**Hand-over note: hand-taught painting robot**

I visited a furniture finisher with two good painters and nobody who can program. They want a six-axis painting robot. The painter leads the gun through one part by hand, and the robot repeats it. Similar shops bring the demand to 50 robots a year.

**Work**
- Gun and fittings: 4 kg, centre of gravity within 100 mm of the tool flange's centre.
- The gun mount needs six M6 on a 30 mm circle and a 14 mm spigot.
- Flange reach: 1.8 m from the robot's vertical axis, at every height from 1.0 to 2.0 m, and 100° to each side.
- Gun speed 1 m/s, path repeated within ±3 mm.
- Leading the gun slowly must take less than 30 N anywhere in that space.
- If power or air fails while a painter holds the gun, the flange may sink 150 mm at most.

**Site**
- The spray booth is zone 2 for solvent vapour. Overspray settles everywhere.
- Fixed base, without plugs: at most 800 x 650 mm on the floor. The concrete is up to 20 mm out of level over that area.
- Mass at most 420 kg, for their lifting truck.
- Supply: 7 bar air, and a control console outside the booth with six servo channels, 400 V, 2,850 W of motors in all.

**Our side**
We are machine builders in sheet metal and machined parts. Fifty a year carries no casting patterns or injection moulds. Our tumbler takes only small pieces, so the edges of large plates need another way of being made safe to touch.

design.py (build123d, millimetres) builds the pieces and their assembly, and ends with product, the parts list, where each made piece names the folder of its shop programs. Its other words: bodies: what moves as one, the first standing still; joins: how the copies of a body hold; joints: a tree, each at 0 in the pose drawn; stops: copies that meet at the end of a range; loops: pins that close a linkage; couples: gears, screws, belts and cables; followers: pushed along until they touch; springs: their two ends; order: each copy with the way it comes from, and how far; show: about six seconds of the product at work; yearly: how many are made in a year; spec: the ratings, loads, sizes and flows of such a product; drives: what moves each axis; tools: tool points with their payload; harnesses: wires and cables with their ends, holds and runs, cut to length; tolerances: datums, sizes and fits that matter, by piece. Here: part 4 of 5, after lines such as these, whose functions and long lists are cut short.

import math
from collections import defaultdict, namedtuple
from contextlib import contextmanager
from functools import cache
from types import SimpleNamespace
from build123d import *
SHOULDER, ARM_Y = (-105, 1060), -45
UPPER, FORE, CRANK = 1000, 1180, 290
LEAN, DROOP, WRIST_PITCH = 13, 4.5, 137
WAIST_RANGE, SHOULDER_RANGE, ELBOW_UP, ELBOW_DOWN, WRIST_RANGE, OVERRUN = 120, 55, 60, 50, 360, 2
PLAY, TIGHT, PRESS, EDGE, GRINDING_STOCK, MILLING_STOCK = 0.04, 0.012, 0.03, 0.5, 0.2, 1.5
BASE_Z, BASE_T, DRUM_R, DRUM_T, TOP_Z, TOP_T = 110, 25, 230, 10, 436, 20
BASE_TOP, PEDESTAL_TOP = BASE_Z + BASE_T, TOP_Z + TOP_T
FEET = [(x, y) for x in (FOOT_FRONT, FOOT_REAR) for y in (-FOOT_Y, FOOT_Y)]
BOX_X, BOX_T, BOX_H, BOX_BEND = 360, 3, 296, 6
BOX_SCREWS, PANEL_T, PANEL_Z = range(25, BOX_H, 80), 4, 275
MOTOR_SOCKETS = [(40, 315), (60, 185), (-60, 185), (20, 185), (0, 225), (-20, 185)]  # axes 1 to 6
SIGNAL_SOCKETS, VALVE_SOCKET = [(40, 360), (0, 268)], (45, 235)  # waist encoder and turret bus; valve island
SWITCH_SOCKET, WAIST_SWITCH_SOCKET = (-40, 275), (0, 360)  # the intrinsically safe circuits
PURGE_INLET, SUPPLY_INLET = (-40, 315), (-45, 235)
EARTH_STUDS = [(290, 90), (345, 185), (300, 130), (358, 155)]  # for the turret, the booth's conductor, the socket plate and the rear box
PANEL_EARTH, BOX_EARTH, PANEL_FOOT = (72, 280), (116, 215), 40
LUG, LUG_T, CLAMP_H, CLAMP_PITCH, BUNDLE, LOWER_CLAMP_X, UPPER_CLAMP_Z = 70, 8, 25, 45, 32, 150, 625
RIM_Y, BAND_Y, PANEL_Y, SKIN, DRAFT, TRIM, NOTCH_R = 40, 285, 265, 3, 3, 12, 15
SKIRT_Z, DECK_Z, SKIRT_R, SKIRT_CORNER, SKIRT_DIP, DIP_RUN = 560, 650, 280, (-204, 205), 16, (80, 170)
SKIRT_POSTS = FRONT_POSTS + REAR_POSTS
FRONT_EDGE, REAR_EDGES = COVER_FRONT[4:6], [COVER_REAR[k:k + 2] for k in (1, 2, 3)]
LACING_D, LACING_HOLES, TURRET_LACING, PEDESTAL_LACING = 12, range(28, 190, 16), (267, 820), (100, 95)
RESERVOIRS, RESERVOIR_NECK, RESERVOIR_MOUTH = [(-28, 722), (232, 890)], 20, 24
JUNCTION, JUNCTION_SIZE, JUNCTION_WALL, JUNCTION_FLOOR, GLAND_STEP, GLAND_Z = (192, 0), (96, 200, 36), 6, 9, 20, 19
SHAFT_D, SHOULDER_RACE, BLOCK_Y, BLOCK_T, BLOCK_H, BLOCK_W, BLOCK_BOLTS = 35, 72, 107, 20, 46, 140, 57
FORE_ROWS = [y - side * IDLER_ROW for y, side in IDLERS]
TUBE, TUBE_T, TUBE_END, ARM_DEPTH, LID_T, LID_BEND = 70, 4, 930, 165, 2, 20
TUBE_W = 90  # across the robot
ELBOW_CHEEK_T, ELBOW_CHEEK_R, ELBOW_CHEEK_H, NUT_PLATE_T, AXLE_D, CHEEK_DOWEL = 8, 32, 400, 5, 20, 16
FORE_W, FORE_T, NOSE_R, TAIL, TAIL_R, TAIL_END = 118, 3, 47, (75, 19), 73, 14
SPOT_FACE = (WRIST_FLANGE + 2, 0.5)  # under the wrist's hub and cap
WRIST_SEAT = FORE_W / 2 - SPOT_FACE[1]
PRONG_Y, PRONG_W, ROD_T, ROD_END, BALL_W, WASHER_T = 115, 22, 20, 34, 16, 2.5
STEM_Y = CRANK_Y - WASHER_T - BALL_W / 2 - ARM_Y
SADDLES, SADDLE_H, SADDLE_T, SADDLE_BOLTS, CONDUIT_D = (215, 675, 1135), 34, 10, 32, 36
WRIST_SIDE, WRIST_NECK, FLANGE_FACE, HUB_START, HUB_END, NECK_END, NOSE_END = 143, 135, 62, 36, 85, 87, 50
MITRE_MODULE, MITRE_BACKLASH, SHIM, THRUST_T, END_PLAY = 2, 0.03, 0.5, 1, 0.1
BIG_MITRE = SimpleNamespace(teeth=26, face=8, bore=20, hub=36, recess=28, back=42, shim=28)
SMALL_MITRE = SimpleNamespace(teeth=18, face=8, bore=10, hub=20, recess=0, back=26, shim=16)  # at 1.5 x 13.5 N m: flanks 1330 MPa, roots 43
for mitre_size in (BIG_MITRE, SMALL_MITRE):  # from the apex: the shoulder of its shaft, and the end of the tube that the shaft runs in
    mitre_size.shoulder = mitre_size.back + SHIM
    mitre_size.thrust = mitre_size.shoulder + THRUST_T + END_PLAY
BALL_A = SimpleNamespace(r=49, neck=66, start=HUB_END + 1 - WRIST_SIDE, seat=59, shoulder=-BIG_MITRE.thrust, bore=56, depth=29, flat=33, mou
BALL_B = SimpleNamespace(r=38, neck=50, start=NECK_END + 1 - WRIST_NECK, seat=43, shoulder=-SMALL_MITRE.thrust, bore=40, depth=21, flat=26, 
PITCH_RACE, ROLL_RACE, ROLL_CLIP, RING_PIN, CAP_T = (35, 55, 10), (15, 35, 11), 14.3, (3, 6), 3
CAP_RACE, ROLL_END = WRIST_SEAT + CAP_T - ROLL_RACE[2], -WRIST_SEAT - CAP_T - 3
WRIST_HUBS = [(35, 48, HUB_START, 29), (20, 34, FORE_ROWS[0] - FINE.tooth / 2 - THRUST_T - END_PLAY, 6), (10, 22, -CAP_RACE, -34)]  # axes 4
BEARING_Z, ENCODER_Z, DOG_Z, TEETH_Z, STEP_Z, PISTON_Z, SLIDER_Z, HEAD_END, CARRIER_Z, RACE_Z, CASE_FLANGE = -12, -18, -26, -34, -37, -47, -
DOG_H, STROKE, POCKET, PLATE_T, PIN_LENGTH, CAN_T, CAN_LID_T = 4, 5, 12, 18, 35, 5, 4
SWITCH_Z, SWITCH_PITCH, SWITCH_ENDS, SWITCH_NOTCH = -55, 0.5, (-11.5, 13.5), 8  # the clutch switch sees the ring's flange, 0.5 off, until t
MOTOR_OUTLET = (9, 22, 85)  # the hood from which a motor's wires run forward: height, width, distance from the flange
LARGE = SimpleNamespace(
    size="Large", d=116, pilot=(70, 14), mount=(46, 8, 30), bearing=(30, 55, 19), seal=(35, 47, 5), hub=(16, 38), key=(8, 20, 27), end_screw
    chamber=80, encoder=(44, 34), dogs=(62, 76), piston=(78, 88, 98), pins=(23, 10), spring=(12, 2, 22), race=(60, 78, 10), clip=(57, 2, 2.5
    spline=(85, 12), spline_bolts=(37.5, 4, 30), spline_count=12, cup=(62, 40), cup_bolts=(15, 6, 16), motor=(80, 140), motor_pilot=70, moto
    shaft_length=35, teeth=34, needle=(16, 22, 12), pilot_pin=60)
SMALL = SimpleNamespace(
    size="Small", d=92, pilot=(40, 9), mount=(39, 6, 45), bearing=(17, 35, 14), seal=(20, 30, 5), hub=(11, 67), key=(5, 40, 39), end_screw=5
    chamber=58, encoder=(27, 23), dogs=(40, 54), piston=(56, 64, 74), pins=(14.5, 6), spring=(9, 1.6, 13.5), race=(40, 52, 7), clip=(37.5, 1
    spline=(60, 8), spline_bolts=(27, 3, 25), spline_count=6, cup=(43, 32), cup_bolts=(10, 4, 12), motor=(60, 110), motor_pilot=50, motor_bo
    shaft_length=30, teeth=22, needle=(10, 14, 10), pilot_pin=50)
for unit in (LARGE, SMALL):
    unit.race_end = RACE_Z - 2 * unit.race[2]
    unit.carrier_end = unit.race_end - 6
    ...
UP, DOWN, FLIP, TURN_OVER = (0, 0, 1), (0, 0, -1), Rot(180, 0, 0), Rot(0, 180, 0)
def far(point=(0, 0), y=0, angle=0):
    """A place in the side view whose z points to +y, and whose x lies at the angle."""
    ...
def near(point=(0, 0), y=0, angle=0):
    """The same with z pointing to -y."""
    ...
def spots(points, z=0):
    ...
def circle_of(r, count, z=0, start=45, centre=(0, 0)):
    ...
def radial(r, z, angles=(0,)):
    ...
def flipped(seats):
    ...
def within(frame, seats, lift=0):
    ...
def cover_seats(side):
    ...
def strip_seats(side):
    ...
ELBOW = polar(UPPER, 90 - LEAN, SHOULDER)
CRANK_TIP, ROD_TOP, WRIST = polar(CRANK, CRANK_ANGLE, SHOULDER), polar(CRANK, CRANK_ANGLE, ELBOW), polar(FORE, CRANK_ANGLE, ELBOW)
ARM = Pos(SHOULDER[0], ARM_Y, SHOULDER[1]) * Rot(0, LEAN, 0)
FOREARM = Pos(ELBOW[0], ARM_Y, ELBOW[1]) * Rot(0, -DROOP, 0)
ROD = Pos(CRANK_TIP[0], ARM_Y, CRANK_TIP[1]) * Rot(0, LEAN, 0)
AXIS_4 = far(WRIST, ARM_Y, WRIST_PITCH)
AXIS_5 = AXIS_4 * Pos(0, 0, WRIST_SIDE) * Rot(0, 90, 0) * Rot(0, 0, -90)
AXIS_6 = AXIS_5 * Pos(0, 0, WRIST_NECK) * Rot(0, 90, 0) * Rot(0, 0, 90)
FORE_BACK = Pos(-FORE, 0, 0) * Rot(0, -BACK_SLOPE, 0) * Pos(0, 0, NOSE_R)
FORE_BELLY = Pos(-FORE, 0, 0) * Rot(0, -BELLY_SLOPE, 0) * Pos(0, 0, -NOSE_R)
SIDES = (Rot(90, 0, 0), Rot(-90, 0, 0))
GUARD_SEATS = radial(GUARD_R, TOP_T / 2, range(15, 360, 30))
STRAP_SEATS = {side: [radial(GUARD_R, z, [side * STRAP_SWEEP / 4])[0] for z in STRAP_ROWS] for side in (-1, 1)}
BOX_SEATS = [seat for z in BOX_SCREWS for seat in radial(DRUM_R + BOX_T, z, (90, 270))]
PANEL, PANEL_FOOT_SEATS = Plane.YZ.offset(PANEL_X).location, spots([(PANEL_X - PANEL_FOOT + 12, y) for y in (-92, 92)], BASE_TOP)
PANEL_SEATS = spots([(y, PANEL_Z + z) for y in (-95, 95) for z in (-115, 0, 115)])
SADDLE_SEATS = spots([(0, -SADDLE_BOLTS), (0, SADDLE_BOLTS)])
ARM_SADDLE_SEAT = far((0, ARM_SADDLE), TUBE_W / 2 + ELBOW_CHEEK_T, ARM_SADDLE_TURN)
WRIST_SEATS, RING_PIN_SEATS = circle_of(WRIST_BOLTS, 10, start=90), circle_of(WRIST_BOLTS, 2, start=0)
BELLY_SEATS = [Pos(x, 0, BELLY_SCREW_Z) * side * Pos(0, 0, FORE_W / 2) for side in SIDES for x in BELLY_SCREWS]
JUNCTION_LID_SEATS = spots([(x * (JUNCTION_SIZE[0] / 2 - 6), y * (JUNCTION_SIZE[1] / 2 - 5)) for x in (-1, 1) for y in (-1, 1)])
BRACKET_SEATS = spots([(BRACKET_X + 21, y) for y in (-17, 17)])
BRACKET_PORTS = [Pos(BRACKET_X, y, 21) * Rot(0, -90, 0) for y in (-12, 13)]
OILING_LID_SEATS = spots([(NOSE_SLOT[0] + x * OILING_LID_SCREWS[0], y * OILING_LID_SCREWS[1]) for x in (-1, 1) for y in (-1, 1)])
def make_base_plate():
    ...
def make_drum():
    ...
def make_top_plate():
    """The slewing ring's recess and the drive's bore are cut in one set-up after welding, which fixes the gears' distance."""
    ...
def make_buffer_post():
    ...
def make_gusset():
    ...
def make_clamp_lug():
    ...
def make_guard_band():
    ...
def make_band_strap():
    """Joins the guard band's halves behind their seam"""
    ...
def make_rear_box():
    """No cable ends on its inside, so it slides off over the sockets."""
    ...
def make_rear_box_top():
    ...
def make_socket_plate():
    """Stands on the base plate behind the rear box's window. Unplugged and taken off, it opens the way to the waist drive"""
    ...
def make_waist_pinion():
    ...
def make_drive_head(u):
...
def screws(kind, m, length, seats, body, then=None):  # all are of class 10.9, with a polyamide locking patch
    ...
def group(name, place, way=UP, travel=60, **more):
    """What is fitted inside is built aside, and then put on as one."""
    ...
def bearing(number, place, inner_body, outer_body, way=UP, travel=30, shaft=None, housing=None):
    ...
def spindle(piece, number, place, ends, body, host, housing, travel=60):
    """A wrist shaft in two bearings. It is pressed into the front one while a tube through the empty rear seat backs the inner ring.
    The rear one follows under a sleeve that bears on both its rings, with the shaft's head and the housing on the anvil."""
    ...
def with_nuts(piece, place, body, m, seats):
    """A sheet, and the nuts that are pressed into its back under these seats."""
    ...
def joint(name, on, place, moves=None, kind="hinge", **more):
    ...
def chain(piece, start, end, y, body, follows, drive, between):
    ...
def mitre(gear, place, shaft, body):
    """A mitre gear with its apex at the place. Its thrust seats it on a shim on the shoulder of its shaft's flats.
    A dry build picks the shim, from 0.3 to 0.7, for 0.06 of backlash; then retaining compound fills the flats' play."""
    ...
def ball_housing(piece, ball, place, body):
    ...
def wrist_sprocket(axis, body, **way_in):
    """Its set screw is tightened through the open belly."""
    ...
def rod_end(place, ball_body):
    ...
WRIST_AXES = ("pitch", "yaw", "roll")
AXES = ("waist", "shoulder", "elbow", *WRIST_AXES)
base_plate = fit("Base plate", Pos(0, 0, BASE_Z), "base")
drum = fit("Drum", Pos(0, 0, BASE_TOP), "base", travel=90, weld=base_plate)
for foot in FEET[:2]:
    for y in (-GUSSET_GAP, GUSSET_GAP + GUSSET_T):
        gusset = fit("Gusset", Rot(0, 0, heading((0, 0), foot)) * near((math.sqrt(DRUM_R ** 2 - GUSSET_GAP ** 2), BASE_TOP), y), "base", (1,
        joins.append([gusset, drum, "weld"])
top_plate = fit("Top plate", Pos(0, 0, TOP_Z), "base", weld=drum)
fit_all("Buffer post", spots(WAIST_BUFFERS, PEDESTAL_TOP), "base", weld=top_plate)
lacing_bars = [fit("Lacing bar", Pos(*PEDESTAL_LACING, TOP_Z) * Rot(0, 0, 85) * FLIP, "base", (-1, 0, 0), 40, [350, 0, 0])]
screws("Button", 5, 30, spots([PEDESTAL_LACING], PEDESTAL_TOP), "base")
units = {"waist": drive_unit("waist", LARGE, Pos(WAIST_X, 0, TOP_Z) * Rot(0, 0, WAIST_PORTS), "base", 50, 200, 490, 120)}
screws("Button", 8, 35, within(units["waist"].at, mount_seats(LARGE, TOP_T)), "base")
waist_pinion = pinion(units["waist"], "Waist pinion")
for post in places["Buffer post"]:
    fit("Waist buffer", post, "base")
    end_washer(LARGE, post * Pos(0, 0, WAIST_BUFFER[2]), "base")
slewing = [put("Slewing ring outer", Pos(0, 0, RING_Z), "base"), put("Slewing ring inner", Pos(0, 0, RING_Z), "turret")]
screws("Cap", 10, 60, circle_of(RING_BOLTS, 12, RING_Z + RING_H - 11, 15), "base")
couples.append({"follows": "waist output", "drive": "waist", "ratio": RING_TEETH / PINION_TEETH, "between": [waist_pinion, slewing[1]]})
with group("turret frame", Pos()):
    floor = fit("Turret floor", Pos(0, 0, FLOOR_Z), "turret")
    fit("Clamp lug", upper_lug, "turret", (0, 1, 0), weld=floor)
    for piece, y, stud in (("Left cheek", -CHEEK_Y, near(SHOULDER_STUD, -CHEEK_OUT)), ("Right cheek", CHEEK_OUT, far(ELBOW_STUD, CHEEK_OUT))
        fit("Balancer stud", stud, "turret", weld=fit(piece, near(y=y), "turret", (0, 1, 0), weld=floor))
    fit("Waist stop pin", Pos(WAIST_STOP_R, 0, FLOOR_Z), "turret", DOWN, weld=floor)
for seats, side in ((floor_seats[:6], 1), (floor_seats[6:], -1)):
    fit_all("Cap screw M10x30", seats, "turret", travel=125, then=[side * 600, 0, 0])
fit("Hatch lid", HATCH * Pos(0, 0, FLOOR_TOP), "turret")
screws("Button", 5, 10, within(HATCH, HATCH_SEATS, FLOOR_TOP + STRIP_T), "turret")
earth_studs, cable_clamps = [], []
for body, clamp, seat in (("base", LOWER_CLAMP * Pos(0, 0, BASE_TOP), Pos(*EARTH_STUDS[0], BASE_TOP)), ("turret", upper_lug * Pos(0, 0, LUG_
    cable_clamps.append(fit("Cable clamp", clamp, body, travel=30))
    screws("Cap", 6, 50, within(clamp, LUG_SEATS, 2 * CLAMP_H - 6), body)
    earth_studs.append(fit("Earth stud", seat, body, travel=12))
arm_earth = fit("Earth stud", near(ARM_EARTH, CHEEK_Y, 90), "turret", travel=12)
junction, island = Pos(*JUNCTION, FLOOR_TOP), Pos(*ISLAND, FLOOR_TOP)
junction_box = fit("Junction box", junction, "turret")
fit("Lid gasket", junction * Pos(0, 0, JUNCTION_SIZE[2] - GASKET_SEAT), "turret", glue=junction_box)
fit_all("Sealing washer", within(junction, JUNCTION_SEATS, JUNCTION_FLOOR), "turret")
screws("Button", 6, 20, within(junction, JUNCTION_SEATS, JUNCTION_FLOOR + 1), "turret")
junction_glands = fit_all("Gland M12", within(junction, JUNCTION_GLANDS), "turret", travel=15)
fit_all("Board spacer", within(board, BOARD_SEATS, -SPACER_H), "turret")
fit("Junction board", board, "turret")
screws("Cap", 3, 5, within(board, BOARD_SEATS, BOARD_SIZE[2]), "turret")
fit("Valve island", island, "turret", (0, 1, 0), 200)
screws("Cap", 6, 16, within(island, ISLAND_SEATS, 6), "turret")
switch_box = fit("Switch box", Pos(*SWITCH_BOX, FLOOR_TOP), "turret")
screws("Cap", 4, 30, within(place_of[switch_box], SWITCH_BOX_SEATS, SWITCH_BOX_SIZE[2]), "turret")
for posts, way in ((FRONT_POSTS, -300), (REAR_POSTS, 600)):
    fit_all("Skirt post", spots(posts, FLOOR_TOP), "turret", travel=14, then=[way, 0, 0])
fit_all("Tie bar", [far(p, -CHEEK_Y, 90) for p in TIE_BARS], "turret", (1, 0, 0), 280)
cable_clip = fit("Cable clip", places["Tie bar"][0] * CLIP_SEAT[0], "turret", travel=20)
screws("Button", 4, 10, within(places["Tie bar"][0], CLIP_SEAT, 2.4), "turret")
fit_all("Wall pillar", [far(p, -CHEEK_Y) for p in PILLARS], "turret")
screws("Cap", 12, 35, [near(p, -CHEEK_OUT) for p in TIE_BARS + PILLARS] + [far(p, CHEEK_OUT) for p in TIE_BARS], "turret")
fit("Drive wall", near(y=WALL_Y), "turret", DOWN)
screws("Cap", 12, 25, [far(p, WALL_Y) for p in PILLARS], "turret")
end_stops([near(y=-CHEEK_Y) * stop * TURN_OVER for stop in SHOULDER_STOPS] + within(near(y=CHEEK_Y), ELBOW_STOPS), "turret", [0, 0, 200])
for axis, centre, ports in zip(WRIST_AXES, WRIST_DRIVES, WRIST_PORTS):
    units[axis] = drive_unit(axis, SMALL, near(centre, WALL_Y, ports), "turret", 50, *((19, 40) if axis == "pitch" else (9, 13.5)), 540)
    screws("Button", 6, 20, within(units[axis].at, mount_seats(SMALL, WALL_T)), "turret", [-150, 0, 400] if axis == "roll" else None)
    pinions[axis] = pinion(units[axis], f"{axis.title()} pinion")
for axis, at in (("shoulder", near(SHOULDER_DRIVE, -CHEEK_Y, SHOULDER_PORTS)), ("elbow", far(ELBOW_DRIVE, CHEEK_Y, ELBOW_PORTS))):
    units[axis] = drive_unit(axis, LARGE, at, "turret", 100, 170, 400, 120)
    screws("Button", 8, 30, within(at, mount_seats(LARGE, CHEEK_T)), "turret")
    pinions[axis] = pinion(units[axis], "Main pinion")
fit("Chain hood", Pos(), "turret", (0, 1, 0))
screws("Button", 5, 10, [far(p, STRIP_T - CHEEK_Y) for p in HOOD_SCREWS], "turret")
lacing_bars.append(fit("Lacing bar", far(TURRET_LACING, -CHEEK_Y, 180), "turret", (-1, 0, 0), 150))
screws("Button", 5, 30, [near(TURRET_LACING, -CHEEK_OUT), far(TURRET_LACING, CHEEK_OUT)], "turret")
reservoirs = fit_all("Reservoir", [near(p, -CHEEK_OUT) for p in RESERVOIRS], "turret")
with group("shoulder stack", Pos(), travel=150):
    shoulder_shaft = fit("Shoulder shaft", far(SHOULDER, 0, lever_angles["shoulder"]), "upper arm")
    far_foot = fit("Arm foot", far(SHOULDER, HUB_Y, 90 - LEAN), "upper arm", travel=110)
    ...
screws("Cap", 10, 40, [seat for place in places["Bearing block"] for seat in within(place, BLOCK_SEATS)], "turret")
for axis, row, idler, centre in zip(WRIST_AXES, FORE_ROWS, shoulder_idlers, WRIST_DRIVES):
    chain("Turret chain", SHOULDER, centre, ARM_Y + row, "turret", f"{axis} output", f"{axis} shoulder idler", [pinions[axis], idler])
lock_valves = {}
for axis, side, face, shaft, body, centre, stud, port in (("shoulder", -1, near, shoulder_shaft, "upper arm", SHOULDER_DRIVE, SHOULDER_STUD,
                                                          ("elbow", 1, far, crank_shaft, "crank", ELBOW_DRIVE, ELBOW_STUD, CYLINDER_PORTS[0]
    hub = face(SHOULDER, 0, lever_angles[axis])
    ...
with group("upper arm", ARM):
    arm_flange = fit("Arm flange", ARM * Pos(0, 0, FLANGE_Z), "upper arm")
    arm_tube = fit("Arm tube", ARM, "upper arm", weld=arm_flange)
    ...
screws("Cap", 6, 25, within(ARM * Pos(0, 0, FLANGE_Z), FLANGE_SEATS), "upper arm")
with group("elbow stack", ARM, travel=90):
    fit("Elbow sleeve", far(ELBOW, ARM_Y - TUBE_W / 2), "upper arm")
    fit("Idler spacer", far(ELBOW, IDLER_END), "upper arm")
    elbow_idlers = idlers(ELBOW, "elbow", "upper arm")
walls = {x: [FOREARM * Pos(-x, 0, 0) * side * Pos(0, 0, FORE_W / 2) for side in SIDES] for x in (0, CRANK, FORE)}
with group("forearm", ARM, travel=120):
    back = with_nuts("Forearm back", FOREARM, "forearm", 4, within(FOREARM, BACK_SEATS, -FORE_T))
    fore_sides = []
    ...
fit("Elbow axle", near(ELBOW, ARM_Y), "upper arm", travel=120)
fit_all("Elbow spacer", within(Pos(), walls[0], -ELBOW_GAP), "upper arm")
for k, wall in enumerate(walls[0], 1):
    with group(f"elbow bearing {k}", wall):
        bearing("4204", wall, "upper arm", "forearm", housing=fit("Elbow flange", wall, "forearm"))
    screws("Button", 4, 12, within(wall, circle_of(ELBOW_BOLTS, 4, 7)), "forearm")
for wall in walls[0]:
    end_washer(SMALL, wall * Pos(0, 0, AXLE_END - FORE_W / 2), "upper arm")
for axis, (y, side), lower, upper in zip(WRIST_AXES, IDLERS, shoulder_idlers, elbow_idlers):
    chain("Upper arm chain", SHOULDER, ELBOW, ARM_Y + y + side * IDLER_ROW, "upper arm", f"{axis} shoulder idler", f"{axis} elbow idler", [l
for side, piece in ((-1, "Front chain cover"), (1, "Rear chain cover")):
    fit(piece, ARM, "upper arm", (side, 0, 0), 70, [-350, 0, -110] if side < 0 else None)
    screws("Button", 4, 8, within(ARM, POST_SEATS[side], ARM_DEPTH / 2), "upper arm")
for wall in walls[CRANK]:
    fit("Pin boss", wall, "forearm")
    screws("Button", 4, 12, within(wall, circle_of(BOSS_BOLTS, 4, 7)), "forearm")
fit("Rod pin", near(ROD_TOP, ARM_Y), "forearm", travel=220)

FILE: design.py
eyes = [(near(CRANK_TIP, ARM_Y + STEM_Y, 90 - LEAN), "crank"), (near(ROD_TOP, ARM_Y - PRONG_Y, 270 - LEAN), "forearm"), (far(ROD_TOP, ARM_Y + PRONG_Y, 270 - LEAN), "forearm")]
for eye, body in eyes:
    fit("Washer M12", eye * Pos(0, 0, -BALL_W / 2 - WASHER_T), body, travel=10)
with group("rod", ROD, (-1, 0, 0), 50):
    fit("Fork rod", ROD * Plane.YZ.offset(-ROD_T / 2).location, "rod")
    for k, (eye, body) in enumerate(eyes, 1):
        with group(f"rod end {k}", eye, (-1, 0, 0), 30):
            rod_end(eye, body)
for eye, body in eyes:
    fit("Washer M12", eye * Pos(0, 0, BALL_W / 2), body, travel=10)
    screws("Cap", 12, 35, [eye * Pos(0, 0, BALL_W / 2 + WASHER_T)], body)
# With the upper arm upright; as it leans, the stop pin keeps the forearm's slope within the same limits
joint("elbow", "upper arm", far(ELBOW, ARM_Y), "forearm", range=[LEAN + DROOP - ELBOW_DOWN, LEAN + DROOP + ELBOW_UP], after={"shoulder": -LEAN})
joint("rod", "crank", far(CRANK_TIP, ARM_Y + STEM_Y))
loops.append({"between": ["rod", "forearm"], "at": point(eyes[1][0]), "axis": [0, 1, 0]})

# Wrist
for wall, sheet in zip(walls[FORE], fore_sides):
    nut_ring = fit("Nut ring", wall * Pos(0, 0, -FORE_T - 4), "forearm", (1, 0, 0), 100, direction(FOREARM, (0, 0, -100)))
    for spring_pin in fit_all("Ring pin", within(wall, RING_PIN_SEATS, -RING_PIN[1] - SPOT_FACE[1] - 0.2), "forearm", press=nut_ring):
        joins.append([spring_pin, sheet, "press"])
apex_5, apex_6 = AXIS_4 * Pos(0, 0, WRIST_SIDE), AXIS_5 * Pos(0, 0, WRIST_NECK)

with group("pitch cartridge", AXIS_4, travel=110):
    hub_place = FOREARM * Pos(-FORE, 0, 0) * SIDES[1]
    wrist_hub = fit("Wrist hub", hub_place, "forearm")
    pitch_shaft = spindle("Pitch shaft", "6907", AXIS_4, (HUB_START, HUB_END), "wrist", "forearm", wrist_hub, 80)
    for z, way in ((PITCH_SHAFT[0], DOWN), (PITCH_SHAFT[1] - NEEDLE_SEAT[1], UP)):
        fit("Needle bearing HK2010", AXIS_4 * Pos(0, 0, z), "wrist", way, 20, press=pitch_shaft)
screws("Cap", 4, 16, within(hub_place, WRIST_SEATS, WRIST_SEAT + 9), "forearm")
# The pitch sprocket comes in through the belly, the other two through the near side's pilot bore
wrist_sprockets = [wrist_sprocket(4, "wrist", path=[direction(FOREARM, move) for move in ((0, -25, 0), (100, 0, 0), (0, 0, -100))])]
with group("yaw tube", AXIS_4, travel=130):
    yaw_tube = fit("Yaw tube", AXIS_4, "yaw tube")
    for z, way in ((YAW_TUBE[0], DOWN), (YAW_TUBE[1] - NEEDLE_SEAT[1], UP)):
        fit("Needle bearing HK1010", AXIS_4 * Pos(0, 0, z), "yaw tube", way, 20, press=yaw_tube)
    yaw_gears = [mitre(BIG_MITRE, apex_5 * FLIP, yaw_tube, "yaw tube")]
    fit("Thrust washer 20", apex_5 * Pos(0, 0, -BIG_MITRE.shoulder - THRUST_T), "yaw tube", DOWN, 130)
fit("Thrust washer 20", AXIS_4 * Pos(0, 0, WRIST_HUBS[1][2]), "yaw tube", DOWN, 100)
wrist_sprockets.append(wrist_sprocket(5, "yaw tube"))
with group("roll shaft", AXIS_4, travel=200):
    roll_shaft = fit("Roll shaft", AXIS_4, "roll shaft")
    roll_gears = [mitre(SMALL_MITRE, apex_5 * FLIP, roll_shaft, "roll shaft")]
    fit("Thrust washer 10", apex_5 * Pos(0, 0, -SMALL_MITRE.shoulder - THRUST_T), "roll shaft", DOWN, 200)
wrist_sprockets.append(wrist_sprocket(6, "roll shaft"))
cap_place = FOREARM * Pos(-FORE, 0, 0) * SIDES[0]
bearing("6202", cap_place * Pos(0, 0, CAP_RACE), "roll shaft", "forearm", housing=fit("Wrist cap", cap_place, "forearm"))
screws("Button", 4, 10, within(cap_place, WRIST_SEATS, WRIST_SEAT + CAP_T), "forearm")
fit("Circlip 15", cap_place * Pos(0, 0, WRIST_SEAT + CAP_T + 0.05), "roll shaft", travel=10, snap=wrist_sprockets[2])
ball_housing("Pitch housing", BALL_A, apex_5, "wrist")
with group("yaw cartridge", AXIS_5):
    neck = fit("Wrist neck", AXIS_5, "wrist")
    yaw_shaft = spindle("Yaw shaft", "6904", AXIS_5, (BIG_MITRE.shoulder, NECK_END), "hand", "wrist", neck, 70)
    for z, way in ((YAW_SHAFT[0], DOWN), (YAW_SHAFT[1] - NEEDLE_SEAT[1], UP)):
        fit("Needle bearing HK1010", AXIS_5 * Pos(0, 0, z), "hand", way, 20, press=yaw_shaft)
    yaw_gears.append(mitre(BIG_MITRE, AXIS_5, yaw_shaft, "hand"))
    with group("neck shaft", AXIS_5, travel=110):
        neck_shaft = fit("Neck shaft", AXIS_5, "neck shaft")
        neck_gear = mitre(SMALL_MITRE, apex_6 * FLIP, neck_shaft, "neck shaft")
        fit("Thrust washer 10", apex_6 * Pos(0, 0, -SMALL_MITRE.shoulder - THRUST_T), "neck shaft", DOWN, 110)
    fit("Thrust washer 10", AXIS_5 * Pos(0, 0, SMALL_MITRE.shoulder), "neck shaft", DOWN, 30)
    roll_gears.append(mitre(SMALL_MITRE, AXIS_5, neck_shaft, "neck shaft"))
screws("Cap", 4, 10, within(AXIS_5, circle_of(BALL_A.bolts, 4, BALL_A.flat + 5)), "wrist")
ball_housing("Yaw housing", BALL_B, apex_6, "hand")
with group("roll cartridge", AXIS_6):
    nose = fit("Wrist nose", AXIS_6, "hand")
    tool_flange = spindle("Tool flange", "6902", AXIS_6, (NOSE_RACE, NOSE_END), "flange", "hand", nose)
    fit("Thrust washer 10", AXIS_6 * Pos(0, 0, SMALL_MITRE.shoulder), "flange", DOWN, 30)
    flange_gear = mitre(SMALL_MITRE, AXIS_6, tool_flange, "flange")
screws("Cap", 3, 10, within(AXIS_6, circle_of(BALL_B.bolts, 4, BALL_B.flat + 5)), "hand")
holder = AXIS_6 * Pos(0, 0, FLANGE_FACE) * Rot(0, 0, -90)
fit("Gun holder", holder, "flange")
screws("Cap", 6, 12, within(holder, HOLDER_SEATS), "flange")
# The wrist turns more than a full circle, so it has no stops: in teaching, the controller shuts the clutches at the ends of its range
joint("pitch", "forearm", AXIS_4 * Pos(0, 0, HUB_END), "wrist", range=[-WRIST_RANGE, WRIST_RANGE])
joint("yaw", "wrist", AXIS_5 * Pos(0, 0, NECK_END), "hand", range=[-WRIST_RANGE, WRIST_RANGE])
joint("roll", "hand", AXIS_6 * Pos(0, 0, NOSE_END), "flange", range=[-WRIST_RANGE, WRIST_RANGE])
joint("yaw tube", "wrist", AXIS_4 * Pos(0, 0, HUB_END))
joint("roll shaft", "yaw tube", AXIS_4 * Pos(0, 0, HUB_END))
joint("neck shaft", "hand", AXIS_5 * Pos(0, 0, NECK_END))
couples += [{"follows": "yaw tube", "drive": "yaw", "ratio": 1, "between": yaw_gears},
            {"follows": "neck shaft", "drive": "roll", "ratio": 1, "between": [neck_gear, flange_gear]},
            {"follows": "roll shaft", "drive": "neck shaft", "ratio": 1, "between": roll_gears}]
for axis, shaft, row, idler, sprocket in zip(WRIST_AXES, ("pitch", "yaw tube", "roll shaft"), FORE_ROWS, elbow_idlers, wrist_sprockets):
    chain(f"Forearm {axis} chain", ELBOW, WRIST, ARM_Y + row, "forearm", f"{axis} elbow idler", shaft, [idler, sprocket])
with group("belly lid", FOREARM * FORE_BELLY, DOWN, then=direction(FOREARM, (-500, 0, 0))):
    with_nuts("Belly lid", FOREARM * FORE_BELLY, "forearm", 4, within(FOREARM * FORE_BELLY, BELLY_SEATS, -FORE_T - LID_T))
screws("Button", 4, 8, within(FOREARM * FORE_BELLY, BELLY_SEATS), "forearm")
fit("Oiling lid", FOREARM * FORE_BACK, "forearm")
screws("Button", 4, 8, within(FOREARM * FORE_BACK, OILING_LID_SEATS, LID_T), "forearm")

# The socket plate
with group("socket plate", PANEL):
    fit("Socket plate", Pos(), "base")
    motor_sockets, signal_sockets, (valve_socket,), (switch_socket,), (waist_switch_socket,), (purge_inlet,), (supply_inlet,) = (
        fit_all(piece, within(PANEL, spots(points)), "base")
        for piece, points in (("Motor socket", MOTOR_SOCKETS), ("Signal socket", SIGNAL_SOCKETS), ("Valve socket", [VALVE_SOCKET]), ("Switch socket", [SWITCH_SOCKET]),
                              ("Waist switch socket", [WAIST_SWITCH_SOCKET]), ("Air inlet", [PURGE_INLET]), ("Supply inlet", [SUPPLY_INLET])))
    fit_all("Socket nut", within(PANEL, flipped(spots(MOTOR_SOCKETS, -PANEL_T))), "base")
screws("Cap", 6, 16, within(Pos(), PANEL_FOOT_SEATS, PANEL_T), "base")
panel_earths = fit_all("Earth stud", [Pos(*EARTH_STUDS[2], BASE_TOP), PANEL * Pos(*PANEL_EARTH, -PANEL_T) * FLIP], "base", travel=12)

# The hose conduit's saddles, and the sockets at its end
saddles, saddle_screws = [], []
for seat, body in [*[(FOREARM * FORE_BACK * Pos(x, 0), "forearm") for x in SADDLES], (ARM * ARM_SADDLE_SEAT, "upper arm")]:
    saddles.append(fit("Hose saddle", seat * SADDLE_UPRIGHT, body, (0, 1, 0)))
    saddle_screws += screws("Button", 4, 12, within(seat, SADDLE_SEATS, 7), body)
fit("Socket bracket", FOREARM * FORE_BACK, "forearm")
bracket_screws = screws("Button", 4, 10, within(FOREARM * FORE_BACK, BRACKET_SEATS, PANEL_T), "forearm")
gun_coupling = fit("Gun coupling", FOREARM * FORE_BACK * BRACKET_PORTS[1], "forearm", travel=15)
handle_socket = fit("Handle socket", FOREARM * FORE_BACK * BRACKET_PORTS[0], "forearm", travel=15)

# Lids and covers
with group("rear box", Pos(), (1, 0, 0), 400):
    rear_box = fit("Rear box", Pos(0, 0, BASE_TOP), "base")
    fit("Rear box top", Pos(0, 0, BASE_TOP + BOX_H), "base", weld=rear_box)
screws("Button", 5, 12, within(Pos(0, 0, BASE_TOP), BOX_SEATS), "base")
screws("Button", 5, 10, within(PANEL, PANEL_SEATS, BOX_T), "base")
fit("Earth stud", Pos(*EARTH_STUDS[1], BASE_TOP), "base", travel=12)
box_earths = fit_all("Earth stud", [Pos(*EARTH_STUDS[3], BASE_TOP), PANEL * Pos(*BOX_EARTH, BOX_T)], "base", travel=12)
for k, foot in enumerate(spots(FEET), 1):
    with group(f"foot {k}", foot, DOWN, 100):
        step([put("Foot pad", foot, "base"), put("Foot stud", foot, "base")], foot)
        fit("Thin nut M20", foot * Pos(0, 0, BASE_Z - 10), "base", travel=100)
fit_all("Nut M20", spots(FEET, BASE_TOP), "base", travel=70)
junction_lid = junction * Pos(0, 0, JUNCTION_SIZE[2])
with group("junction lid", junction_lid, travel=30, then=[200, 0, 0]):
    fit("Junction lid", junction_lid, "turret")
    junction_purge = fit_all("Air fitting", within(junction_lid, spots(JUNCTION_PURGE, CAN_LID_T)), "turret", travel=10)
fit_all("Cap screw M4x12", within(junction_lid, JUNCTION_LID_SEATS, CAN_LID_T), "turret", then=[200, 0, 0])
bands = [Pos(0, 0, TOP_Z) * Rot(0, 0, angle) for angle in (90, 270)]
for k, half in enumerate(bands, 1):
    with group(f"guard band {k}", half, (0, 1, 0), 320):
        fit("Guard band", half, "base")
        fit("Band strap", half, "base", (-1, 0, 0))
        screws("Button", 4, 8, within(half, STRAP_SEATS[1]), "base")
screws("Button", 4, 8, [seat for half in bands for seat in within(half, STRAP_SEATS[-1])], "base")
screws("Button", 5, 12, within(Pos(0, 0, TOP_Z), GUARD_SEATS), "base")
for piece, edge in (("Front strip", FRONT_EDGE), ("Rear strip", REAR_EDGES[1])):
    fit(piece, Pos(), "turret", (math.copysign(1, edge[0][0]), 0, 0), 90)
screws("Button", 5, 10, strip_seats(-1) + strip_seats(1), "turret")
for side, word in ((-1, "Left"), (1, "Right")):
    fit(f"{word} skirt", Pos(), "turret", (0, side, 0), 300)
fit_all("Skirt washer", spots(SKIRT_POSTS, DECK_Z), "turret", travel=10)
screws("Button", 5, 12, spots(SKIRT_POSTS, DECK_Z + 1.2), "turret")
for side, word in ((-1, "Left"), (1, "Right")):
    fit_all("Cover pad", within(Pos(), cover_seats(side), -SKIN - 5), "turret", travel=10)
    fit(f"{word} cover", Pos(), "turret", (0, side, 0), 260)
    screws("Button", 5, 20, cover_seats(side), "turret")

# ---------------------------------------------------------------- wiring but for the conduit
# The console, which is left out, holds the six servo amplifiers, the fuses, the Ex ia barriers and the two-channel stop circuit. Its stop button cuts the
# amplifiers and the 24 V of brakes and valve coils: the brakes and all six clutches close, and the lock valves shut the balancers. Encoders and switches stay live.
#   motor power  amplifiers 1 to 3, 400 V, 2.2 A (6.6 peak); 4 to 6, 0.8 A (2.4 peak)   hybrid cables, screened from shell to shell
#   brakes       each amplifier's brake output, 24 V 0.4 A                              a screened pair in the same cables
#   feedback     each amplifier's two-wire encoder input, with the motor's temperature  a twisted, screened pair of 110 ohms in them
#   24 V         console supply behind the purge relay, 1 A fuse on the junction board  bus cable
#   5 V          1 A converter on the junction board, 0.5 A drawn (waist: the console)  encoder cables
#   RS-485       console port: five joint encoders                                      bus and encoder cables
#   valves       a safety output of the console for each coil, 24 V 45 mA               valve cable
#   switches     isolating NAMUR inputs, 8.2 V: six clutches and the purge              blue cables, switch box
#   handle       isolating barriers on its supply and on an RS-485 port of its own      blue cables, switch box
#   air          7 bar to the valve island                                              hoses: supply 8, balancers 10, others 4
#   purge        5 l/min at 0.2 bar through the six cans and the junction box in a row  4 mm hoses
#   earth        base plate, socket plate, rear box, turret, upper arm, forearm, motors green-yellow wires and cores
# The purge ends at a pressure switch, which a leak anywhere opens. Only when it has been shut for three minutes, five changes of air, does the purge relay
# give the motors and the junction board any voltage. All that lies outside the purge is intrinsically safe or of category 3G.
# Either clutch valve alone vents all six clutches, and both must be on to open them; the console checks each spool whenever it switches.
# Before it lets a clutch in, it turns the motor until its encoder and the joint's put tooth before gap; replay needs all six clutch switches.
MOTOR_CORES = [("U", "black", 2.2), ("V", "brown", 2.2), ("W", "grey", 2.2), ("PE", "green-yellow", 0), ("BRAKE+", "red", 0.4), ("BRAKE-", "blue", 0.4), ("DATA+", "white", 0.1), ("DATA-", "violet", 0.1)]
ENCODER_CORES = [("+5V", "brown", 0.1), ("GND", "blue", 0.1), ("RS485_A", "white", 0.05), ("RS485_B", "green", 0.05)]
BUS_CORES = [("24V_IN", "red", 0.15), ("GND", "blue", 0.15), *ENCODER_CORES[2:], ("GND", "grey", 0.05)]
HANDLE_CORES = [(f"HANDLE_{net}", colour, 0.03) for net, colour, _ in ENCODER_CORES]
SWITCH_CORES = [("SWITCH+", "brown", 0.01), ("SWITCH-", "blue", 0.01)]
VALVE_CORES = [("CLUTCH_COIL_1", "yellow", 0.05), ("CLUTCH_COIL_2", "green", 0.05), ("LOCK_COIL", "grey", 0.05), ("GUN_COIL", "pink", 0.05), ("ISLAND_0V", "blue", 0.2),
               ("ISLAND_24V", "red", 0.04), ("CLUTCH_SPOOL_1", "white", 0.01), ("CLUTCH_SPOOL_2", "black", 0.01), ("LOCK_SPOOL", "violet", 0.01), ("AIR_OK", "brown", 0.01)]
BOARD_PLUGS = ("bus", "shoulder", "roll", "yaw", "pitch", "elbow")
SWITCH_PLUGS = ("elbow", "switches", "roll", "yaw", "shoulder", "pitch", "handle", "purge")
TRUNK_CORES = [(f"{name.upper()}_{net}", *rest) for name in (*AXES[1:], "purge") for net, *rest in SWITCH_CORES] + HANDLE_CORES
VALVE_PORTS = ("elbow pilot", "waist clutch", "air", "elbow clutch", "elbow balancer", "roll clutch", "reservoir 1", "yaw clutch", "shoulder clutch", "shoulder balancer", "gun", "reservoir 2",
               "pitch clutch", "purge outlet", "shoulder pilot")
HOSE_BORES = {4: 2.5, 8: 5.7, 10: 7}
PURGE_ROW = ("waist", "elbow", "roll", "yaw", "pitch", "shoulder")

# Each way: its free lengths, the points through which the fitter leads it, and its tie, through a hole of a lacing bar and the next
Tie = namedtuple("Tie", "bar hole")
WAYS = {
    "waist loom": [585, [40, 0, 180], [-15, 0, 280]],
    "waist motor": [220, Tie(0, 7), 160],
    "waist encoder": [230, Tie(0, 1), 255, [-20, 135, 400], [-85, 140, 410]],
    "waist switch": [245, Tie(0, 2), 260, [-75, 115, 375]],
    "waist purge": [350, Tie(0, 5), 270, [10, 125, 295], [-80, 130, 245]],
    "panel earth": [255, [262, 105, 190], [300, 45, 275]],
    "box earth": [105],
    "earth in": [170],
    "bus in": [205],
    "valves in": [195],
    "switches in": [215],
    "air in": [230],
    "waist clutch in": [330, [210, 30, 215], [185, 80, 320], Tie(0, 3), 250, [-70, 115, 385]],
    "elbow purge in": [240, [205, 45, 190], [170, 90, 245], Tie(0, 9), 255, [-70, 115, 210]],
    "shoulder motor in": [170],
    "elbow motor in": [170],
    "pitch motor in": [155],
    "yaw motor in": [170],
    "roll motor in": [155],
    "earth": [207, [-25, -40, 640], [-35, -55, 580]],
    "bus": [256, [40, -40, 665], [70, -65, 600]],
    "valves": [265, [45, 0, 680], [105, 15, 620]],
    "switches": [215, [-10, 40, 680]],
    "air": [262, [-20, 55, 685], [-55, 125, 655]],
    "waist clutch": [270, [-30, 60, 680], [-65, 130, 655]],
    "shoulder motor": [168, [30, 0, 710]],
    "shoulder encoder": [192, [90, -65, 590], [115, -80, 640]],
    "shoulder clutch": [305, [45, 105, 635], [80, 40, 655], [120, -25, 675]],
    "shoulder switch": [250, [70, 45, 640], [125, -30, 665]],
    "shoulder purge": [335, [230, 215, 830], [200, 200, 755], [170, 155, 695]],
    "elbow motor": [209, [-20, 30, 690], [-75, 50, 690]],
    "elbow encoder": [320, [55, 42, 560], [-25, 48, 575], [-90, 65, 600]],
    "elbow clutch": [167, [-70, 95, 640]],
    "elbow switch": [145, [-85, 65, 635]],
    "elbow purge": [200, [-40, -30, 665], [-85, -65, 650]],
    "pitch motor": [390, [25, -10, 705], [70, -10, 755], [130, 15, 830], [180, 40, 865]],
    "pitch encoder": [364, [90, 5, 605], [125, 0, 660], [180, -5, 710], [230, -5, 760], Tie(1, 4), 105, [258, 2, 865]],
    "pitch clutch": [328, [130, 120, 650], [185, 80, 695], [240, 45, 745], Tie(1, 6), 115, [240, 30, 870]],
    "pitch switch": [345, [100, 65, 635], [205, 50, 700], Tie(1, 7), 120, [240, 46, 875]],
    "pitch purge": [275, [130, 215, 755], [180, 210, 795], [220, 200, 850]],
    "yaw motor": [205, [10, 5, 700], [35, 35, 745]],
    "yaw encoder": [255, [70, -5, 600], [58, 5, 680]],
    "yaw clutch": [255, [20, 110, 655], [55, 60, 710]],
    "yaw switch": [215, [50, 68, 690]],
    "yaw purge": [96, [60, 200, 730]],
    "roll motor": [150, [0, 25, 695]],
    "roll encoder": [225, [75, -20, 590], [55, 3, 655]],
    "roll clutch": [225, [-15, 115, 650], [20, 65, 685]],
    "roll switch": [170, [25, 65, 675]],
    "roll purge": [465, [-70, -135, 640], [-20, -90, 650], [0, -20, 660], [20, 55, 675], [35, 125, 690]],
    "box purge": [264, [150, 85, 665], [165, 25, 650], [180, -35, 635]],
    "purge outlet": [122, [135, 115, 620]],
    "purge switch": [150, [115, 115, 635]],
    "shoulder balancer": [610, [45, 105, 630], [70, 0, 612], [75, -110, 618], [62, -165, 690], [25, -200, 765]],
    "shoulder pilot": [640, [125, 105, 625], [110, 0, 615], [90, -110, 612], [62, -172, 682], [25, -212, 760]],
    "elbow balancer": [165, [-50, 150, 665]],
    "elbow pilot": [190, [-100, 145, 645], [-55, 155, 685]],
    "reservoir 1": [315, [-25, 105, 640], [-45, 35, 655], [-42, -20, 695]],
    "reservoir 2": [410, [90, 110, 645], [175, 10, 670], [235, -25, 740], Tie(1, 2), 108],
    "handle": [330, [110, 70, 635], [205, 58, 690]],
    "gun": [370, [85, 120, 650], [210, 70, 695]],
    "riser": [225],
    "shoulder loop": [430, [85, 60, 1030], [-15, 68, 1085]],
    "arm tube": [545, point(ARM, (18, 0, 130)), point(ARM, (-8, -5, 470))],
    "arm saddle": [175, point(ARM, (-45, 100, 570))],
    "elbow loop": [880, [290, 25, 1790], [385, -10, 1980], [250, -45, 2140]],
}
GLAND_GRIP, BOARD_TAIL, MOTOR_TAIL, ENCODER_ENDS, CUP_PITCH = 7, 37, 112, 11, 1.8


def end(copy, by, place, **more):
    at = place_of[copy] * place
    return {"on": copy, "by": by, "at": point(at), "out": direction(at), **more}


def hold(copy, place=Pos(0, 0, GLAND_GRIP)):
    at = place_of[copy] * place
    return {"by": copy, "at": point(at), "along": direction(at)}


def tied(tie, d):
    at = place_of[lacing_bars[tie.bar]] * Pos((LACING_D + d) / 2 + 0.2, 0, LACING_HOLES[tie.hole] + LACING_HOLES.step / 2)
    return {"tie": lacing_bars[tie.bar], "at": point(at), "along": direction(at, (0, 1, 0))}


def board_plug(name):
    return {"board": "Junction board-1", "ref": f"J{BOARD_PLUGS.index(name) + 1}", "fitted_in_place": True, "keyed": "each lies in line with its gland, and the four-pole ones share one bus"}


def box_gland(name):
    return hold(junction_glands[BOARD_PLUGS.index(name)])


def valve_port(name):
    return end("Valve island-1", "fitting", ISLAND_PORTS[VALVE_PORTS.index(name)])


def switch_plug(name, by="M8 3"):
    return end(switch_box, by, SWITCH_BOX_PORTS[SWITCH_PLUGS.index(name)], fitted_in_place=True, keyed="a marker sleeve names its port")


def panel_plug(socket, by):
    return end(socket, by, Pos(0, 0, -10) * FLIP, keyed="a coding ring for each socket")


def panel_end(copy, by="solder", depth=10):
    return end(copy, by, Pos(0, 0, -depth) * FLIP, **({"pitch": CUP_PITCH} if by == "solder" else {}))


def ring_end(screw, m, angle):
    return end(screw, f"ring M{m}", radial(0, 0, [angle])[0], row=direction(place_of[screw]))


def motor_plug(unit):
    return end(unit.motor_socket, "M17 8", ANGLED_MOUTH, fitted_in_place=True, keyed="a coding ring for each axis")


def encoder_plug(unit):
    return end(unit.encoder_socket, "M8 4", Pos(0, 0, ENCODER_MOUTH), keyed="all share one bus, on which each encoder has its address")


def air_end(fitting):
    return end(fitting, "fitting", Pos(0, 0, 16))


def cable(kind, d, start, finish, cores, prefix=""):
    return {"kind": f"{len(cores)}x{kind}", "d": d, "from": start, "to": finish, "cores": [[prefix + net, str(pin), str(pin), *rest] for pin, (net, *rest) in enumerate(cores, 1)]}


def motor_cable(prefix, start, finish):
    return cable("0.5 screened hybrid servo robot cable 600 V for 360 degrees a metre, with its brake and data pairs each twisted and screened", 9, start, finish, MOTOR_CORES, prefix)


def signal_cable(start, finish, cores=ENCODER_CORES, prefix=""):
    return cable("0.14 screened robot cable in twisted pairs", 5, start, finish, cores, prefix)


def safe_cable(start, finish, cores=SWITCH_CORES, prefix="", d=3.5):
    return cable(f"0.14 blue {'screened ' * (len(cores) > 2)}robot cable for Ex ia circuits, in numbered twisted pairs", d, start, finish, cores, prefix)


def hose(start, finish, d=4):
    return {"kind": f"black PU hose, bore {HOSE_BORES[d]}", "d": d, "from": start, "to": finish}


def way(name, d, holds):
    """The steps of a run; its tie is added to the holds."""
    holds.update({f"{name} tie": tied(item, d) for item in WAYS[name] if isinstance(item, Tie)})
    return [f"{name} tie" if isinstance(item, Tie) else item for item in WAYS[name]]


def lead(name, start, finish, line, gland=None):
    """A harness of one cable or hose; one from the board passes a gland."""
    holds = {"gland": gland} if gland else {}
    run = ["a", *([BOARD_TAIL, "gland"] if gland else []), *way(name, line["d"], holds), "b"]
    harnesses.append({"name": name.capitalize(), "after": handle_socket, "ends": {"a": start, "b": finish}, "holds": holds, "runs": [run], "cables": [line]})


def branch(name, outer, inner, gland=None):
    """A cable, hose or wire of the loom, from the pedestal through the waist into the turret."""
    loom["ends"] |= {f"{name} in": outer, name: inner}
    loom["runs"] += [["lower", *way(f"{name} in", 4, loom["holds"]), f"{name} in"], ["upper", *WAYS[name], *([f"{name} gland", BOARD_TAIL] if gland else []), name]]
    if gland:
        loom["holds"][f"{name} gland"] = gland
    return f"{name} in", name


def inner_wires(name, start, length, finish, cores, prefix, wire):
    """Loose wires inside a drive, from the part that comes with them."""
    harnesses.append({"name": name.capitalize(), "after": start["on"], "ends": {"a": start, "b": finish | {"fitted_in_place": True}}, "runs": [["a", length, "b"]],
                      "wires": [[prefix + net, f"a.{pin}", f"b.{pin}", f"{wire} {colour}", amps] for pin, (net, colour, amps) in enumerate(cores, 1)]})


loom = {"name": "Waist loom", "after": handle_socket, "ends": {}, "cables": [],
        "holds": {word: hold(clamp, Pos(0, 0, CLAMP_H) * SIDES[1]) for word, clamp in zip(("lower", "upper"), cable_clamps)},
        "runs": [{"via": ["lower", *WAYS["waist loom"], "upper"], "cover": "braid"}],  # the upright 400 of it take 300 degrees a metre
        "wires": [["PE", "earth in.1", "earth.1", "4 mm2 green-yellow flex"]]}
harnesses = [loom]
purged = {axis: units[axis].purge_ports for axis in PURGE_ROW} | {"box": junction_purge}
branch("earth", *[ring_end(stud, 6, angle) for stud, angle in zip(earth_studs, (225, 0))])
loom["cables"] += [signal_cable(*branch("bus", panel_plug(signal_sockets[1], "M12 5"), board_plug("bus"), box_gland("bus")), BUS_CORES),
                   cable("0.14 screened robot cable", 6, *branch("valves", panel_plug(valve_socket, "M12 12"), end("Valve island-1", "M12 12", ISLAND_SOCKET, fitted_in_place=True)), VALVE_CORES),
                   safe_cable(*branch("switches", panel_plug(switch_socket, "M12 17"), switch_plug("switches", "M12 17")), TRUNK_CORES, d=7),
                   hose(*branch("air", panel_end(supply_inlet, "fitting"), valve_port("air")), 8),
                   hose(*branch("waist clutch", air_end(units["waist"].clutch_port), valve_port("waist clutch")))]
for number, (axis, socket) in enumerate(zip(AXES, motor_sockets), 1):
    unit, motor_nets, encoder_nets = units[axis], f"M{number}_", "WAIST_" if axis == "waist" else ""
    u, switch, switch_cable = unit.u, end(unit.clutch_switch, "lead", Pos(0, 0, SWITCH_ENDS[1])), safe_cable("a", "b", prefix=f"{axis.upper()}_")
    # The motor's wires are drawn out through the port and soldered to their socket; the encoder is plugged while its head is open
    inner_wires(f"{axis} motor wires", end(unit.motor, "lead", Pos((u.motor[0] + MOTOR_OUTLET[0]) / 2, 0, -MOTOR_OUTLET[2])), MOTOR_TAIL,
                panel_end(unit.motor_socket, depth=7), MOTOR_CORES, motor_nets, "AWG22 PTFE 600 V")
    inner_wires(f"{axis} encoder wires", panel_end(unit.encoder_socket, "lead"), u.flat - u.encoder_flat - ENCODER_ENDS,
                end(unit.encoder, "JST SH 4", radial(u.encoder_flat, ENCODER_Z - BEARING_Z)[0], row=direction(unit.at, (0, 1, 0))), ENCODER_CORES, encoder_nets, "AWG28 PTFE")
    if axis == "waist":
        lead("waist motor", panel_plug(socket, "M17 8"), motor_plug(unit), motor_cable(motor_nets, "a", "b"))
        lead("waist encoder", panel_plug(signal_sockets[0], "M12 5"), encoder_plug(unit), signal_cable("a", "b", prefix=encoder_nets))
        lead("waist switch", panel_plug(waist_switch_socket, "M12 4"), switch, switch_cable)
    else:
        loom["cables"].append(motor_cable(motor_nets, *branch(f"{axis} motor", panel_plug(socket, "M17 8"), motor_plug(unit))))
        lead(f"{axis} encoder", board_plug(axis), encoder_plug(unit), signal_cable("a", "b"), box_gland(axis))
        lead(f"{axis} clutch", valve_port(f"{axis} clutch"), air_end(unit.clutch_port), hose("a", "b"))
        lead(f"{axis} switch", switch_plug(axis), switch, switch_cable)
source = panel_end(purge_inlet, "fitting")
for name, (inlet, outlet) in purged.items():
    if name == PURGE_ROW[1]:
        loom["cables"].append(hose(*branch(f"{name} purge", source, air_end(inlet))))
    else:
        lead(f"{name} purge", source, air_end(inlet), hose("a", "b"))
    source = air_end(outlet)

lead("purge outlet", source, valve_port("purge outlet"), hose("a", "b"))
lead("purge switch", switch_plug("purge"), end("Valve island-1", "lead", PURGE_SWITCH), safe_cable("a", "b", prefix="PURGE_"))
for axis, valve in lock_valves.items():
    lead(f"{axis} pilot", valve_port(f"{axis} pilot"), end(valve, "fitting", PILOT_MOUTH), hose("a", "b"))
for name, finish in (*[(f"{axis} balancer", end(valve, "fitting", LOCK_MOUTH)) for axis, valve in lock_valves.items()],
                     *[(f"reservoir {k}", panel_end(vessel, "fitting", RESERVOIR_MOUTH)) for k, vessel in enumerate(reservoirs, 1)]):
    lead(name, valve_port(name), finish, hose("a", "b", 10))
for name, studs, angles in (("panel earth", panel_earths, (180, 180)), ("box earth", box_earths, (0, 0))):
    harnesses.append({"name": name.capitalize(), "after": studs[1], "ends": {word: ring_end(stud, 6, angle) for word, stud, angle in zip("ab", studs, angles)},
                      "runs": [["a", *WAYS[name], "b"]], "wires": [["PE", "a.1", "b.1", "2.5 mm2 green-yellow flex"]]})
harnesses.append({
    "name": "Arm", "after": handle_socket,
    "ends": {"box": switch_plug("handle", "M8 4"), "valve": valve_port("gun"), "handle": panel_end(handle_socket, "lead"), "gun": panel_end(gun_coupling, "fitting"),
             "turret earth": ring_end(arm_earth, 6, 0), "arm earth in": ring_end(saddle_screws[-1], 4, 90), "arm earth out": ring_end(saddle_screws[-2], 4, 180), "forearm earth": ring_end(bracket_screws[0], 4, 0)},
    "holds": {"foot": hold(arm_glands[0]), "tube": hold(arm_glands[1]), "tie": tied(Tie(1, 8), 9), "bar": hold(cable_clip, CLIP_EYE),
              **{f"saddle {k}": hold(saddle, Pos(0, SADDLE_H, SADDLE_T / 2)) for k, saddle in enumerate(saddles, 1)}},
    "runs": [["box", *WAYS["handle"], "tie"], ["valve", *WAYS["gun"], "tie"],
             ["tie", *WAYS["riser"], "bar", *WAYS["shoulder loop"], "foot", *WAYS["arm tube"], "tube", *WAYS["arm saddle"], "saddle 4"],
             {"via": ["saddle 4", *WAYS["elbow loop"], "saddle 3", SADDLES[2] - SADDLES[1], "saddle 2", SADDLES[1] - SADDLES[0], "saddle 1"], "cover": "conduit 27"},
             ["saddle 1", 101, "handle"], ["saddle 1", 101, "gun"], ["saddle 1", 86, "forearm earth"],
             ["turret earth", 120, "bar"], ["tube", 112, point(ARM, (0, 72, 555)), "arm earth in"], ["arm earth out", 62, point(ARM * ARM_SADDLE_SEAT, (-24, -14, 24)), "saddle 4"]],
    "wires": [["PE", f"{a}.1", f"{b}.1", "1.5 mm2 green-yellow flex"] for a, b in (("turret earth", "arm earth in"), ("arm earth out", "forearm earth"))],
    "cables": [safe_cable("box", "handle", HANDLE_CORES, d=5), hose("valve", "gun")]})


# ---------------------------------------------------------------- the product
def copies(piece, shape):
    return [place * shape for place in places[piece]]


if __name__ == "__main__":
    assembly = Compound(children=[
        *copies("Base plate", make_base_plate()),  # Base plate
        *copies("Drum", make_drum()),  # Drum
        *copies("Top plate", make_top_plate()),  # Top plate
        *copies("Gusset", make_gusset()),  # Gusset
        *copies("Clamp lug", make_clamp_lug()),  # Clamp lug
        *copies("Guard band", make_guard_band()),  # Guard band
        *copies("Band strap", make_band_strap()),  # Band strap
        *copies("Rear box", make_rear_box()),  # Rear box
        *copies("Rear box top", make_rear_box_top()),  # Rear box top
        *copies("Socket plate", make_socket_plate()),  # Socket plate
        *copies("Turret floor", make_turret_floor()),  # Turret floor
        *copies("Left cheek", make_left_cheek()),  # Left cheek
        *copies("Right cheek", make_right_cheek()),  # Right cheek
        *copies("Drive wall", make_drive_wall()),  # Drive wall
        *copies("Tie bar", make_tie_bar()),  # Tie bar
        *copies("Lacing bar", make_lacing_bar()),  # Lacing bar
        *copies("Wall pillar", make_wall_pillar()),  # Wall pillar
        *copies("Balance lever", make_balance_lever("shoulder")),  # Balance lever
        *copies("Elbow lever", make_balance_lever("elbow")),  # Elbow lever
        *copies("Stop block", make_stop_block()),  # Stop block
        *copies("Nut ring", make_nut_ring()),  # Nut ring
        *copies("Crank", make_crank()),  # Crank
        *copies("Elbow cheek", make_elbow_cheek()),  # Elbow cheek
        *copies("Saddle cheek", make_elbow_cheek(saddle=True)),  # Saddle cheek
        *copies("Bearing block", make_bearing_block()),  # Bearing block
        *copies("Main pinion", make_main_pinion()),  # Main pinion
        *copies("Main sprocket", make_main_sprocket()),  # Main sprocket
        *copies("Double idler", make_double_idler()),  # Double idler
        *copies("Waist pinion", make_waist_pinion()),  # Waist pinion
        *copies("Shoulder shaft", make_shoulder_shaft()),  # Shoulder shaft
        *copies("Elbow axle", make_elbow_axle()),  # Elbow axle
        *copies("Rod pin", make_rod_pin()),  # Rod pin
        *copies("Pitch shaft", make_pitch_shaft()),  # Pitch shaft
        *copies("Yaw shaft", make_yaw_shaft()),  # Yaw shaft
        *copies("Yaw tube", make_yaw_tube()),  # Yaw tube
        *copies("Roll shaft", make_roll_shaft()),  # Roll shaft
        *copies("Neck shaft", make_neck_shaft()),  # Neck shaft
        *copies("Crank shaft", make_crank_shaft()),  # Crank shaft
        *copies("Stop pin", make_stop_pin()),  # Stop pin
        *copies("Waist stop pin", make_waist_stop_pin()),  # Waist stop pin
        *copies("Buffer post", make_buffer_post()),  # Buffer post
        *copies("Balancer stud", make_balancer_stud()),  # Balancer stud
        *copies("Lever pin", make_lever_pin()),  # Lever pin
        *copies("Hatch lid", make_hatch_lid()),  # Hatch lid
        *copies("Chain hood", make_chain_hood()),  # Chain hood
        *copies("Nut plate", make_nut_plate()),  # Nut plate
        *copies("Socket bracket", make_socket_bracket()),  # Socket bracket
        *copies("Skirt post", make_skirt_post()),  # Skirt post
        *copies("Cover post", make_cover_post()),  # Cover post
        *copies("Port pad", make_port_pad()),  # Port pad
        *copies("Large drive head", make_drive_head(LARGE)),  # Large drive head
        *copies("Large drive case", make_drive_case(LARGE)),  # Large drive case
        *copies("Large motor plate", make_motor_plate(LARGE)),  # Large motor plate
        *copies("Large motor can", make_motor_can(LARGE)),  # Large motor can
        *copies("Large can lid", make_can_lid(LARGE)),  # Large can lid
        *copies("Large ring piston", make_ring_piston(LARGE)),  # Large ring piston
        *copies("Large output shaft", make_output_shaft(LARGE)),  # Large output shaft
        *copies("Large clutch ring", make_clutch_ring(LARGE)),  # Large clutch ring
        *copies("Large clutch carrier", make_clutch_carrier(LARGE)),  # Large clutch carrier
        *copies("Large clutch spring", make_clutch_spring(LARGE)),  # Large clutch spring
        *copies("Large end washer", make_end_washer(LARGE)),  # Large end washer
        *copies("Large seal sleeve", make_seal_sleeve(LARGE)),  # Large seal sleeve
        *copies("Large motor stator", make_motor_stator(LARGE)),  # Large motor stator
        *copies("Large motor rotor", make_motor_rotor(LARGE)),  # Large motor rotor
        *copies("Large 50 to 1 circular spline", make_circular_spline(LARGE)),  # Large 50 to 1 circular spline
        *copies("Large 50 to 1 flexspline", make_flexspline(LARGE)),  # Large 50 to 1 flexspline
        *copies("Large 50 to 1 wave generator", make_wave_generator(LARGE)),  # Large 50 to 1 wave generator
        *copies("Large 100 to 1 circular spline", make_circular_spline(LARGE)),  # Large 100 to 1 circular spline
        *copies("Large 100 to 1 flexspline", make_flexspline(LARGE)),  # Large 100 to 1 flexspline
        *copies("Large 100 to 1 wave generator", make_wave_generator(LARGE)),  # Large 100 to 1 wave generator
        *copies("Large encoder stator", make_encoder_stator(LARGE)),  # Large encoder stator
        *copies("Large encoder rotor", make_encoder_rotor(LARGE)),  # Large encoder rotor
        *copies("Large lip seal", make_lip_seal(*LARGE.seal)),  # Large lip seal
        *copies("Large guide pin", make_ring(0, LARGE.pins[1] - PLAY / 2, PIN_LENGTH, EDGE)),  # Large guide pin
        *copies("Large pilot pin", make_ring(0, LARGE.needle[0] - PLAY / 2, LARGE.pilot_pin, EDGE)),  # Large pilot pin
        *copies("Large guide bush", make_ring(LARGE.pins[1] + PLAY / 2, LARGE.pins[1] + 2 + PRESS, 12)),  # Large guide bush
        *copies("Circlip 60", make_circlip(LARGE.clip[0], LARGE.race[0] + 4, LARGE.clip[1])),  # Circlip 60
        *copies("Bore circlip 78", make_circlip(LARGE.race[1] - 4, LARGE.race[1] + 3, LARGE.clip[2])),  # Bore circlip 78
        *copies("Small drive head", make_drive_head(SMALL)),  # Small drive head
        *copies("Small drive case", make_drive_case(SMALL)),  # Small drive case
        *copies("Small motor plate", make_motor_plate(SMALL)),  # Small motor plate
        *copies("Small motor can", make_motor_can(SMALL)),  # Small motor can
        *copies("Small can lid", make_can_lid(SMALL)),  # Small can lid
        *copies("Small ring piston", make_ring_piston(SMALL)),  # Small ring piston
        *copies("Small output shaft", make_output_shaft(SMALL)),  # Small output shaft
        *copies("Small clutch ring", make_clutch_ring(SMALL)),  # Small clutch ring
        *copies("Small clutch carrier", make_clutch_carrier(SMALL)),  # Small clutch carrier
        *copies("Small clutch spring", make_clutch_spring(SMALL)),  # Small clutch spring
        *copies("Small end washer", make_end_washer(SMALL)),  # Small end washer
        *copies("Small seal sleeve", make_seal_sleeve(SMALL)),  # Small seal sleeve
        *copies("Small motor stator", make_motor_stator(SMALL)),  # Small motor stator
        *copies("Small motor rotor", make_motor_rotor(SMALL)),  # Small motor rotor
        *copies("Small 50 to 1 circular spline", make_circular_spline(SMALL)),  # Small 50 to 1 circular spline
        *copies("Small 50 to 1 flexspline", make_flexspline(SMALL)),  # Small 50 to 1 flexspline
        *copies("Small 50 to 1 wave generator", make_wave_generator(SMALL)),  # Small 50 to 1 wave generator
        *copies("Small encoder stator", make_encoder_stator(SMALL)),  # Small encoder stator
        *copies("Small encoder rotor", make_encoder_rotor(SMALL)),  # Small encoder rotor
        *copies("Small lip seal", make_lip_seal(*SMALL.seal)),  # Small lip seal
        *copies("Small guide pin", make_ring(0, SMALL.pins[1] - PLAY / 2, PIN_LENGTH, EDGE)),  # Small guide pin
        *copies("Small pilot pin", make_ring(0, SMALL.needle[0] - PLAY / 2, SMALL.pilot_pin, EDGE)),  # Small pilot pin
        *copies("Small guide bush", make_ring(SMALL.pins[1] + PLAY / 2, SMALL.pins[1] + 2 + PRESS, 12)),  # Small guide bush
        *copies("Circlip 40", make_circlip(SMALL.clip[0], SMALL.race[0] + 4, SMALL.clip[1])),  # Circlip 40
        *copies("Bore circlip 52", make_circlip(SMALL.race[1] - 4, SMALL.race[1] + 3, SMALL.clip[2])),  # Bore circlip 52
        *copies("Pitch pinion", make_wrist_pinion(4)),  # Pitch pinion
        *copies("Pitch sprocket", make_wrist_sprocket(4)),  # Pitch sprocket
        *copies("Yaw pinion", make_wrist_pinion(5)),  # Yaw pinion
        *copies("Yaw sprocket", make_wrist_sprocket(5)),  # Yaw sprocket
        *copies("Roll pinion", make_wrist_pinion(6)),  # Roll pinion
        *copies("Roll sprocket", make_wrist_sprocket(6)),  # Roll sprocket
        *copies("Idler spacer", make_idler_spacer("Idler spacer")),  # Idler spacer
        *copies("Long idler spacer", make_idler_spacer("Long idler spacer")),  # Long idler spacer
        *copies("Crank spacer", make_crank_spacer()),  # Crank spacer
        *copies("Elbow spacer", make_spacer(AXLE_D + 0.1, 25, ELBOW_GAP)),  # Elbow spacer
        *copies("Elbow sleeve", make_spacer(AXLE_D + PLAY, SHAFT_D - 0.02, TUBE_W)),  # Elbow sleeve
        *copies("Junction box", make_junction_box()),  # Junction box
        *copies("Junction lid", make_junction_lid()),  # Junction lid
        *copies("Pitch housing", make_ball_housing(BALL_A)),  # Pitch housing
        *copies("Yaw housing", make_ball_housing(BALL_B)),  # Yaw housing
        *copies("Junction board", make_junction_board()),  # Junction board
        *copies("Left cover", make_side_cover(-1)),  # Left cover
        *copies("Left skirt", make_skirt(-1)),  # Left skirt
        *copies("Right cover", make_side_cover(1)),  # Right cover
        *copies("Right skirt", make_skirt(1)),  # Right skirt
        *copies("Front strip", make_centre_strip(FRONT_STRIP_PATH)),  # Front strip
        *copies("Rear strip", make_centre_strip(REAR_STRIP_PATH)),  # Rear strip
        *copies("Arm foot", make_arm_foot()),  # Arm foot
        *copies("Arm flange", make_arm_flange()),  # Arm flange
        *copies("Fork rod", make_fork_rod()),  # Fork rod
        *copies("Hose saddle", make_hose_saddle()),  # Hose saddle
        *copies("Arm tube", make_arm_tube()),  # Arm tube
        *copies("Elbow flange", make_elbow_flange()),  # Elbow flange
        *copies("Pin boss", make_pin_boss()),  # Pin boss
        *copies("Wrist cap", make_wrist_cap()),  # Wrist cap
        *copies("Wrist hub", make_wrist_hub()),  # Wrist hub
        *copies("Wrist nose", make_wrist_nose()),  # Wrist nose
        *copies("Wrist neck", make_wrist_neck()),  # Wrist neck
        *copies("Front chain cover", make_chain_cover(-1)),  # Front chain cover
        *copies("Rear chain cover", make_chain_cover(1)),  # Rear chain cover
        *copies("Forearm side", make_forearm_side(FORE_T)),  # Forearm side
        *copies("Forearm hub side", make_forearm_side(0)),  # Forearm hub side
        *copies("Forearm back", make_forearm_back()),  # Forearm back
        *copies("Belly lid", make_belly_lid()),  # Belly lid
        *copies("Oiling lid", make_oiling_lid()),  # Oiling lid
        *copies("Tool flange", make_tool_flange()),  # Tool flange
        *copies("Gun holder", make_gun_holder()),  # Gun holder
